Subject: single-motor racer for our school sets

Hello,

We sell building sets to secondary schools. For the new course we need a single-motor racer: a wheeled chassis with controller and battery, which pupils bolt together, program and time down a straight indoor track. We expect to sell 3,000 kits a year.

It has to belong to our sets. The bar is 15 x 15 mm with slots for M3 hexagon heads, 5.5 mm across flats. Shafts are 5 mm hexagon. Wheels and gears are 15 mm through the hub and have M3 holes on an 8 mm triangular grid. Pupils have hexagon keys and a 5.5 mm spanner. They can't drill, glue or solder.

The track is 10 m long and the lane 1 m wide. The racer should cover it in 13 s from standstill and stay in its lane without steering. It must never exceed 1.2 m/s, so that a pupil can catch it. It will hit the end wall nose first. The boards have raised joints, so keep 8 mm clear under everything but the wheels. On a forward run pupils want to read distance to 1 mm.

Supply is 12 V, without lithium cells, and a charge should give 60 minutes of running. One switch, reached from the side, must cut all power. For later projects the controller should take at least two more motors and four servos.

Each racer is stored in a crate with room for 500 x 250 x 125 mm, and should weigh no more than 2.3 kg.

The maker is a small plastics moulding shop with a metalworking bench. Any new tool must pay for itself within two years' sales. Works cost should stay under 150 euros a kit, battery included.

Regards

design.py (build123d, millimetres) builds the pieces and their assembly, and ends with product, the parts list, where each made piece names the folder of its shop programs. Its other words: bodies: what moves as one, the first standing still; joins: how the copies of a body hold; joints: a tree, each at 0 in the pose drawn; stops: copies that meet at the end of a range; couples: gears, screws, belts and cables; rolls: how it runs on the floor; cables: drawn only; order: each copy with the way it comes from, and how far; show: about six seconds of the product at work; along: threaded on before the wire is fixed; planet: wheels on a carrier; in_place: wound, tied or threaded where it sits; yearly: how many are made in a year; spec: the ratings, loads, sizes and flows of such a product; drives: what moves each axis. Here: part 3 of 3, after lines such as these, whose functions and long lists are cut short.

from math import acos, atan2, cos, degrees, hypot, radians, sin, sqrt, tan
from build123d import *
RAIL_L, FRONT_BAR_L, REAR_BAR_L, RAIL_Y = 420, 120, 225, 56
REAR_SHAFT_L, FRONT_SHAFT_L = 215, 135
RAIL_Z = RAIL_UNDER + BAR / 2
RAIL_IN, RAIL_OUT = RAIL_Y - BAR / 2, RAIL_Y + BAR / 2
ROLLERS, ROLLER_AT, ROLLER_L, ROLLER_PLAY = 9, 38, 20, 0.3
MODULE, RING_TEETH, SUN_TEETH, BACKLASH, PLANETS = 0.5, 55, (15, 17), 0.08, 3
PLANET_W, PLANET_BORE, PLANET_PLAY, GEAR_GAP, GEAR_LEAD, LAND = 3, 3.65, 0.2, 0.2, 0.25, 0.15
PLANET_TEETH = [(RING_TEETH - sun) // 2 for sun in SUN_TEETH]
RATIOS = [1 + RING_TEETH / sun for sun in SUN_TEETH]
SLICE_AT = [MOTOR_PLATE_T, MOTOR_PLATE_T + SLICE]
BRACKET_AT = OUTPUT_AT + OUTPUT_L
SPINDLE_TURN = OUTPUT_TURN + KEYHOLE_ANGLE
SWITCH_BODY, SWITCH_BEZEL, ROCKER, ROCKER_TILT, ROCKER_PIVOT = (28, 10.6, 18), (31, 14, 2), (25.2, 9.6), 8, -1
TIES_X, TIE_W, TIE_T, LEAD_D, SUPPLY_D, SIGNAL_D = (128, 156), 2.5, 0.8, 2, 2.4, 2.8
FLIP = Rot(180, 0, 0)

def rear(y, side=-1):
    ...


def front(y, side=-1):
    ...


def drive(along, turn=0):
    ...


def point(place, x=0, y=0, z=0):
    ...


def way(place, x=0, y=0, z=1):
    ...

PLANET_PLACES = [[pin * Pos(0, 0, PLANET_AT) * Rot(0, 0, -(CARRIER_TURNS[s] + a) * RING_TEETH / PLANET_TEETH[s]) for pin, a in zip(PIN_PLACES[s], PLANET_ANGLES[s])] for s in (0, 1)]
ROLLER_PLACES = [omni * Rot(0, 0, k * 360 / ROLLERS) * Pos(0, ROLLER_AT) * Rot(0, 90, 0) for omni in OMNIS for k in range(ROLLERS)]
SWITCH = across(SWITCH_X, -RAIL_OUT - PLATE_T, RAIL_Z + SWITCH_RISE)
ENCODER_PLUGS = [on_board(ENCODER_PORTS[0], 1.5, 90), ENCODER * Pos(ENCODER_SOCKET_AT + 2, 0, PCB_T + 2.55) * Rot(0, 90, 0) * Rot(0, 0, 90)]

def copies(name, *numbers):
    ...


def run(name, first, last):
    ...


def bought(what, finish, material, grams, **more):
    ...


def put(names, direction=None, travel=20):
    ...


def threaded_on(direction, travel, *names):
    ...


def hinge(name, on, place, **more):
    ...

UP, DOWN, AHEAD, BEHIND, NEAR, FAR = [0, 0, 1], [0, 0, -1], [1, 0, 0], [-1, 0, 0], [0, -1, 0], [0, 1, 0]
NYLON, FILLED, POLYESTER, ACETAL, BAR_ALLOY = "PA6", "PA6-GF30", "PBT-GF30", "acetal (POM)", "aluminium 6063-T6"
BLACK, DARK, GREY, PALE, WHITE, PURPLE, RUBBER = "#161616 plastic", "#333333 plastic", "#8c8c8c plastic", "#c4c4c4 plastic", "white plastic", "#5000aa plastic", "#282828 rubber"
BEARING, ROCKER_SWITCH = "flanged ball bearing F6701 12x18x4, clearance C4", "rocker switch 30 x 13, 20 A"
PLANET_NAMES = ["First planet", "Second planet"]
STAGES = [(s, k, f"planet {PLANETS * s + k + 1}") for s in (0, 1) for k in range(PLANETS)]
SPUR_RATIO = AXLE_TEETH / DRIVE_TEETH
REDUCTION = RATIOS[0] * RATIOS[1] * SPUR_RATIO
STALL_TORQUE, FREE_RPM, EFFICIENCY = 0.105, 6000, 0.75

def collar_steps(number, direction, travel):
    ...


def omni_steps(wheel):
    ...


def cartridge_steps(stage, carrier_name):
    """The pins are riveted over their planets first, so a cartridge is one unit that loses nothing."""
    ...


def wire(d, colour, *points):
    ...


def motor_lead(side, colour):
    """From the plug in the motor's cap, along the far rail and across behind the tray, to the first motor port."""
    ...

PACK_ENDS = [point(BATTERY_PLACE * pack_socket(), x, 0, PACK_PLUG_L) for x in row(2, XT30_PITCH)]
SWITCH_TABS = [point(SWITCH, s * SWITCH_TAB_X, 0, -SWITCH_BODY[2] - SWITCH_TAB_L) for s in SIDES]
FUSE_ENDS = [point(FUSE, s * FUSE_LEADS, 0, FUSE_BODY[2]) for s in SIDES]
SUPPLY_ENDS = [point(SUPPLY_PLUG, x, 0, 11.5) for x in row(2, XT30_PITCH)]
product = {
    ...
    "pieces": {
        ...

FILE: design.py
        "Pinion": bought("hardened motor pinion, module 0.5, 15 teeth, press fit for a 3.175 shaft", "steel", "hardened steel", 1.3),
        "Encoder magnet": bought("plastic-bonded encoder magnet 14 x 2.5, 14 poles, push-on", BLACK, "ferrite", 1.5),
        "Standoff": bought("solder spacer 3 long for M2, WA-SMST", "tin", "steel", 0.3),
        "Circlip": bought("circlip DIN 471 12x1", "blackened steel", "spring steel", 0.5, flexible=True),
        "Bearing inner": bought(BEARING, "steel", "steel", 1.3), "Bearing outer": bought(BEARING, "steel", "steel", 2.3),
        "Switch body": bought(ROCKER_SWITCH, BLACK, NYLON, 7), "Switch rocker": bought(ROCKER_SWITCH, BLACK, NYLON, 1.5),
        "Fuse holder": bought("blade fuse holder with 10 A mini fuse", BLACK, NYLON, 6),
        "Battery": bought("NiMH battery pack 12 V 3000 mAh, ten cells, with thermal cut-out and XT30U-F", "#202020 plastic", "NiMH cells", 567),
        "Foam pad": bought("self-adhesive foam pad 16 x 15 x 8", "black foam", "foam", 0.25),
        "Strap": bought("hook-and-loop strap 20 x 300", "black fabric", "fabric", 3, flexible=True),
        "Cable tie": bought("cable tie 2.5 x 100", WHITE, NYLON, 0.25, flexible=True),
        "Processor module": bought("Arduino Nano ESP32 module on socket strips", "#1d6f78 plastic", "FR4", 8),
        "Supply socket": bought("XT30UPB-M board connector 15 A", "yellow plastic", NYLON, 1), "Supply plug": bought("XT30U-F plug 15 A", "yellow plastic", NYLON, 1.2),
        "Battery plug": bought("XT30U-M plug 15 A", "yellow plastic", NYLON, 1),
        "Motor socket": bought("JST B2P-VH header 10 A", WHITE, NYLON, 0.6), "Motor plug": bought("JST VHR-2N plug 10 A", WHITE, NYLON, 0.8),
        "Encoder socket": bought("JST B4B-PH-K header", WHITE, NYLON, 0.3), "Side socket": bought("JST S4B-PH-K header", WHITE, NYLON, 0.3),
        "Encoder plug": bought("JST PHR-4 plug", WHITE, NYLON, 0.3),
        "Servo header": bought("pin header 1 x 3, pitch 2.54", BLACK, NYLON, 0.2),
        "Roller pin": bought("hardened needle roller 2 x 25.8, length h13", "steel", "hardened steel", 0.64),
        "Insert": {"bought": "INSERT M3x4"}, "Cap screw": {"bought": "ISO4762 M2x14"}, "Base screw": {"bought": "TAPPING 2.2x9.5"}, "Washer": {"bought": "ISO7089 M3"},
        # Screws that don't end in a lock nut are bought with a nylon locking patch
        "Hex screw": {"bought": "ISO4017 M3x8"}, "Tray screw": {"bought": "ISO4017 M3x16"}, "Case screw": {"bought": "ISO4017 M3x16"},
        "Stack screw": {"bought": "ISO4762 M3x30"}, "Button screw": {"bought": "ISO7380 M3x8"},
        "Guard screw": {"bought": "ISO7380 M3x6"}, "Set screw": {"bought": "ISO4026 M3x4"}, "Spindle screw": {"bought": "ISO4026 M3x5"},
        "Nut": {"bought": "ISO4032 M3"}, "Lock nut": {"bought": "ISO10511 M3"},
    },
    "bodies": {
        "frame": ["Side rail-1"],
        "rear axle": ["Rear shaft-1", "Axle gear-1", "Long spacer-1", *run("Bush", 1, 2), *run("Collar", 1, 5), *run("Set screw", 1, 5), *run("Short spacer", 1, 6),
                      *run("Wheel hub", 1, 2), *run("Tyre", 1, 2)],
        "front axle": ["Front shaft-1", *run("Long spacer", 2, 3), *run("Bush", 3, 4), *run("Collar", 6, 8), *run("Set screw", 6, 8), *run("Short spacer", 7, 8),
                       *run("Omni half", 1, 4), *run("Roller pin", 1, 2 * ROLLERS)],
        "output": ["Second carrier-1", "Spindle-1", "Circlip-1", "Spindle screw-1", "Stub shaft-1", "Drive gear-1", *run("Planet pin", 4, 6), *run("Bearing inner", 2, 4)],
        "carrier": ["First carrier-1", *run("Planet pin", 1, 3), "Bearing inner-1"],
        "rotor": ["Motor rotor-1", "Pinion-1", "Encoder magnet-1"],
        **{name: [f"{PLANET_NAMES[s]}-{k + 1}"] for s, k, name in STAGES},
        **{f"roller {n}": [f"Roller core-{n}", f"Roller tread-{n}"] for n in range(1, 2 * ROLLERS + 1)},
        "rocker": ["Switch rocker-1"],
    },
    "joins": [
        *[[f"Tyre-{n}", f"Wheel hub-{n}", "overmould"] for n in (1, 2)],
        *[[f"Roller tread-{n}", f"Roller core-{n}", "overmould"] for n in range(1, 2 * ROLLERS + 1)],
        ["Omni half-1", "Omni half-2", "weld"], ["Omni half-3", "Omni half-4", "weld"],  # ultrasonic: 18 studs a wheel, each a shear joint with 0.2 a side to melt
        ["Pinion-1", "Motor rotor-1", "press"], ["Encoder magnet-1", "Motor rotor-1", "press"],
        *[[pin, "First carrier-1", "stake"] for pin in run("Planet pin", 1, 3)], *[[pin, "Second carrier-1", "stake"] for pin in run("Planet pin", 4, 6)],
        *[[f"Bearing inner-{n + 1}", shaft, "press"] for n, shaft in enumerate(["First carrier-1", "Second carrier-1", "Spindle-1", "Spindle-1"])],
        *[[f"Bearing outer-{n + 1}", seat, "press"] for n, seat in enumerate(["Ring housing-1", "Ring housing-2", "Output housing-1", "Output housing-1"])],
        *[[name, "Output housing-1" if k < 3 else "Tray-1", "press"] for k, name in enumerate(run("Insert", 1, 7))],  # knurled and melted in
        *[[name, "Tray-1", "glue"] for name in run("Foam pad", 1, 2)],
        ["Drive gear-1", "Stub shaft-1", "press"], ["Switch body-1", "Switch plate-1", "snap"],
        ["Encoder board-1", "Motor can-1", "solder"], *[[name, "Encoder board-1", "solder"] for name in ["Side socket-1", "Motor socket-5", *run("Standoff", 1, 2)]],
        # The module plugs into its two socket strips; only these are soldered
        *[[name, "Control board-1", "solder"] for name in [*run("Servo header", 1, 5), "Processor module-1", "Supply socket-1", *run("Motor socket", 1, 4), *run("Encoder socket", 1, 2)]],
        # Plugs are held by their sprung contacts, the motor's also by a latch, and come off by hand
        ["Battery plug-1", "Battery-1", "press"], ["Supply plug-1", "Supply socket-1", "press"], ["Motor plug-1", "Motor socket-1", "press"],
        ["Motor plug-2", "Motor socket-5", "press"], ["Encoder plug-1", "Encoder socket-1", "press"], ["Encoder plug-2", "Side socket-1", "press"],
        ["Strap-1", "Battery-1", "tie"], ["Strap-1", "Tray-1", "tie"],  # closed by hook and loop under the battery
        *[[name, "Side rail-2", "tie"] for name in run("Cable tie", 1, 2)],
    ],
    "joints": [
        hinge("rear axle", "frame", rear(0, 1)), hinge("front axle", "frame", front(0, 1)),
        *[hinge(name, "frame", drive(at) * FLIP) for name, at in (("output", BRACKET_AT), ("carrier", SLICE_AT[1]), ("rotor", 0))],
        *[hinge(name, ("carrier", "output")[s], PLANET_PLACES[s][k] * Pos(0, 0, PLANET_W / 2) * FLIP) for s, k, name in STAGES],
        *[hinge(f"roller {n + 1}", "front axle", place) for n, place in enumerate(ROLLER_PLACES)],
        hinge("rocker", "frame", SWITCH * Pos(0, 0, ROCKER_PIVOT) * Rot(90, 0, 0), range=[0, 2 * ROCKER_TILT], holds_by=["Switch rocker-1", "Switch body-1"]),
    ],
    "stops": [{"joint": "rocker", "at": at, "between": ["Switch rocker-1", "Switch body-1"]} for at in (0, 2 * ROCKER_TILT)],
    "couples": [
        {"follows": "output", "drive": "rear axle", "ratio": -SPUR_RATIO, "between": ["Drive gear-1", "Axle gear-1"]},
        {"follows": "carrier", "drive": "output", "ratio": RATIOS[1], "between": ["First carrier-1", "Second planet-1"], "planet": True},
        {"follows": "rotor", "drive": "carrier", "ratio": RATIOS[0], "between": ["Pinion-1", "First planet-1"], "planet": True},
        *[{"follows": name, "drive": ("carrier", "output")[s], "ratio": -RING_TEETH / PLANET_TEETH[s],
           "between": [f"{PLANET_NAMES[s]}-{k + 1}", f"Ring housing-{s + 1}"], "planet": True} for s, k, name in STAGES],
    ],
    "drives": [{"joint": "rear axle", "by": ["Motor can-1", "Motor rotor-1"], "rated": round(STALL_TORQUE / 4 * REDUCTION * EFFICIENCY, 2),
                "peak": round(STALL_TORQUE * REDUCTION * EFFICIENCY, 2), "speed": round(FREE_RPM * 6 / REDUCTION), "brake": False}],
    "rolls": {"along": AHEAD, "wheels": [["rear axle", "Tyre-1"], ["rear axle", "Tyre-2"], ["front axle", *run("Roller tread", 1, 2 * ROLLERS)]], "driven_by": "rear axle"},
    # 12 V rail: NiMH pack, 3 Ah -> XT30 -> 10 A fuse -> rocker switch, which stops everything -> XT30 -> control board; 1.5 mm2 leads,
    # soldered to the switch's tabs and sleeved. The plugs bear 15 A, 30 A briefly; the stalled motor and the logic take 9 A.
    # Motor: 12 V, 2.4 A rated, 8.5 A stalled, from the first MOSFET bridge (30 A) through the port's resettable fuse, which holds 2.6 A and cuts a
    # stall within seconds, then by VH plugs (10 A) and two 0.75 mm2 leads; the bridge brakes it. Reversing at speed draws 15 A for some 50 ms.
    # The processor module is fed through a diode, so its USB lead can't power the 12 V rail past the switch.
    # 3.3 V rail: the processor module's regulator, 20 mA to the encoder by the PH port and a four-core lead. 5 V rail: TPS5430, 3 A, for the servo ports.
    "cables": [
        wire(SUPPLY_D, "red", (PACK_ENDS[0], BEHIND), ([156, -17, 59], [-0.8, -0.6, 0]), (FUSE_ENDS[1], NEAR)),
        wire(SUPPLY_D, "red", (FUSE_ENDS[0], FAR), ([141, -27, 68], [0.9, 0, 0.45]), (SWITCH_TABS[0], NEAR)),
        wire(SUPPLY_D, "red", (SWITCH_TABS[1], FAR), ([176, -30, 81], [0.85, 0, 0.5]), ([199, -42, 103], AHEAD), (SUPPLY_ENDS[0], DOWN)),
        wire(SUPPLY_D, "black", (PACK_ENDS[1], BEHIND), ([168, 2, 70], UP), ([179, -8, 88], [0.6, -0.5, 0.6]),
             ([200, -33, 104], [0.8, -0.6, 0]), (SUPPLY_ENDS[1], DOWN)),
        motor_lead(-1, "red"), motor_lead(1, "black"),
        wire(SIGNAL_D, "black", (point(ENCODER_PLUGS[1], z=9), way(ENCODER_PLUGS[1])), ([107, 37.3, 104], AHEAD), ([118, 39.5, 92], [0, 0.2, -1]), ([118, 44, 74], [0.1, 0.25, -1]),
             ([TIES_X[0], RAIL_IN - 1.5, RAIL_Z + 3], AHEAD), ([TIES_X[1] + 3, RAIL_IN - 1.5, RAIL_Z + 3], AHEAD), ([174, 30, RAIL_Z + 3], NEAR),
             ([174, -8, RAIL_Z + 7], [0, -1, 0.4]), ([188, -24, 88], [0.5, -0.1, 0.85]), ([206, -24, 105], [1, -0.1, 0.1]), ([228, -35, 104], [0.75, -0.65, -0.2]),
             (point(ENCODER_PLUGS[0], z=9), DOWN)),
    ],
    "order": [
        put(run("Side rail", 1, 2)),

        put([*run("Hex screw", 1, 8), *run("Hex screw", 17, 21), *run("Tray screw", 1, 4), *run("Nut", 1, 9), *run("Nut", 16, 19)], AHEAD, RAIL_L + 10),
        {"group": "rear bar", "steps": [put("Rear bar-1"), put(run("Hex screw", 9, 12), FAR, REAR_BAR_L)]}, put("@rear bar", BEHIND),
        {"group": "front bar", "steps": [put("Front bar-1"), put(run("Hex screw", 13, 16), FAR, FRONT_BAR_L)]}, put("@front bar", AHEAD),
        put(run("Corner plate", 1, 4), UP), put(run("Lock nut", 1, 16), UP),
        *omni_steps(0), *omni_steps(1),  # treads and tyres are moulded on
        {"group": "front axle", "steps": [
            put("Front shaft-1"), *collar_steps(8, FAR, FRONT_SHAFT_L),
            *threaded_on(NEAR, FRONT_SHAFT_L, "@omni wheel 2", "Long spacer-3", "@omni wheel 1", "Long spacer-2"),
            *collar_steps(6, NEAR, 40), *threaded_on(NEAR, 40, "Short spacer-7", "Bush-3", "Pillow block-3"),
            *collar_steps(7, FAR, 40), *threaded_on(FAR, 40, "Short spacer-8", "Bush-4", "Pillow block-4")]},
        put("@front axle", DOWN, 70), put(run("Hex screw", 26, 29), DOWN),
        {"group": "rear axle", "steps": [
            put("Rear shaft-1"), *collar_steps(3, FAR, 100),
            *collar_steps(1, NEAR, 80), *threaded_on(NEAR, 80, "Short spacer-1", "Bush-1", "Pillow block-1"),
            *collar_steps(2, FAR, 80), *threaded_on(FAR, 80, "Short spacer-2", "Bush-2", "Pillow block-2")]},
        put("@rear axle", DOWN, 30), put(run("Hex screw", 22, 25), DOWN),
        *cartridge_steps(0, "First carrier-1"), *cartridge_steps(1, "Second carrier-1"),
        # The front bearing goes on the bare spindle, whose head stands on the anvil. Stepped sleeves that bear on both rings press the pair into the
        # housing, and then the rear bearing onto the spindle and into its seat, so no force passes through the balls.
        {"group": "spindle", "steps": [put("Spindle-1"), put(["Bearing outer-4", "Bearing inner-4"], FAR)]},
        {"group": "output stage", "steps": [
            put("Output housing-1"), put(run("Insert", 1, 3), NEAR), put("@spindle", NEAR, 25), put(["Bearing outer-3", "Bearing inner-3"], FAR), put("Circlip-1", FAR)]},
        {"group": "drive gear", "steps": [put("Stub shaft-1"), put("Drive gear-1", NEAR)]},
        {"group": "motor plate", "steps": [put("Motor plate-1"), put(run("Nut", 10, 15), FAR, 10)]},
        {"group": "encoder", "steps": [put("Encoder board-1"), put(run("Standoff", 1, 2), NEAR, 10), put(["Side socket-1", "Motor socket-5"], FAR, 10)]},
        {"group": "drive", "steps": [
            put(["Motor can-1", "Motor rotor-1"]), put("Pinion-1", NEAR), *threaded_on(FAR, 20, "@encoder", "Encoder magnet-1", "Encoder cap-1", run("Cap screw", 1, 2)),
            *threaded_on(NEAR, 20, "@motor plate", run("Button screw", 1, 2), "@cartridge 1", "@cartridge 2", "@output stage"), put(run("Stack screw", 1, 6), NEAR, 45),
            *threaded_on(NEAR, 25, "Motor bracket-1", run("Button screw", 3, 5), "@drive gear"), put("Spindle screw-1", way(drive(0, SPINDLE_TURN), 1, 0, 0))]},
        # The drive hangs loose on its front screw until the axle gear is on. It is slid into mesh over a paper strip with the axle pressed up, as the
        # car's weight presses it, and only then tightened; the rear screw's key also passes the wheel's holes, so the mesh is reset with only the upper guard taken off.
        {"put": ["@drive"], "path": [[0, -8, 0], [0, 0, 50]]}, *threaded_on(NEAR, 55, *copies("Short spacer", 3, 5), "Axle gear-1"),
        {"group": "bracket screw", "steps": [put("Button screw-6"), put("Washer-1", FAR, 10)]}, put("Lock nut-17", NEAR), put("@bracket screw", NEAR, 30),
        put("Upper guard-1", UP, 50), put(run("Guard screw", 1, 2), UP), put("Lower guard-1", DOWN, 30), put(run("Guard screw", 3, 4), DOWN),
        *[{"group": name, "steps": [put(f"Wheel hub-{n}"), put(f"Tyre-{n}", NEAR)]} for n, name in enumerate(["near wheel", "far wheel"], 1)],
        put("@near wheel", NEAR, 55), *collar_steps(4, NEAR, 20),
        *threaded_on(FAR, 55, *copies("Short spacer", 4, 6), "Long spacer-1", "@far wheel"), *collar_steps(5, FAR, 20),
        put("Fuse holder-1", FAR), put(run("Lock nut", 20, 21), FAR),
        {"group": "switch", "steps": [put("Switch plate-1"), put(["Switch body-1", "Switch rocker-1"], NEAR, 35)]},
        put("@switch", NEAR, 35), put(run("Lock nut", 18, 19), NEAR),
        {"group": "tray", "steps": [put("Tray-1"), put(run("Insert", 4, 7), DOWN), {"put": run("Foam pad", 1, 2), "path": [[3, 0, 0], [0, 0, -25]]},
                                    put("Battery-1", DOWN, 30), {"put": ["Strap-1"], "in_place": "threaded"}]},
        put("@tray", UP, 60), put(run("Lock nut", 22, 25), UP),
        {"group": "board", "steps": [put("Control board-1"), put([*run("Servo header", 1, 5), "Processor module-1", "Supply socket-1", *run("Motor socket", 1, 4), *run("Encoder socket", 1, 2)], UP)]},
        {"group": "controller", "steps": [put("Controller cover-1"), *threaded_on(DOWN, 30, "@board", "Controller base-1", run("Base screw", 1, 4))]},
        *threaded_on(UP, 35, "@controller", run("Case screw", 1, 4), ["Supply plug-1", "Motor plug-1", "Encoder plug-1"]),
        put("Motor plug-2", FAR, 12), put("Encoder plug-2", way(ENCODER_PLUGS[1])), put("Battery plug-1", BEHIND, 10), {"put": run("Cable tie", 1, 2), "in_place": "tied"},
    ],
    "show": [{"move": {"rocker": 2 * ROCKER_TILT}, "seconds": 0.5}, {"move": {"rear axle": 720}, "seconds": 3, "steady": True},
             {"move": {"rear axle": 0}, "seconds": 2, "steady": True}, {"move": {"rocker": 0}, "seconds": 0.5}],
    "spec": {"size": [450, 225, 111], "grams": 2000, "volts": 12},
}
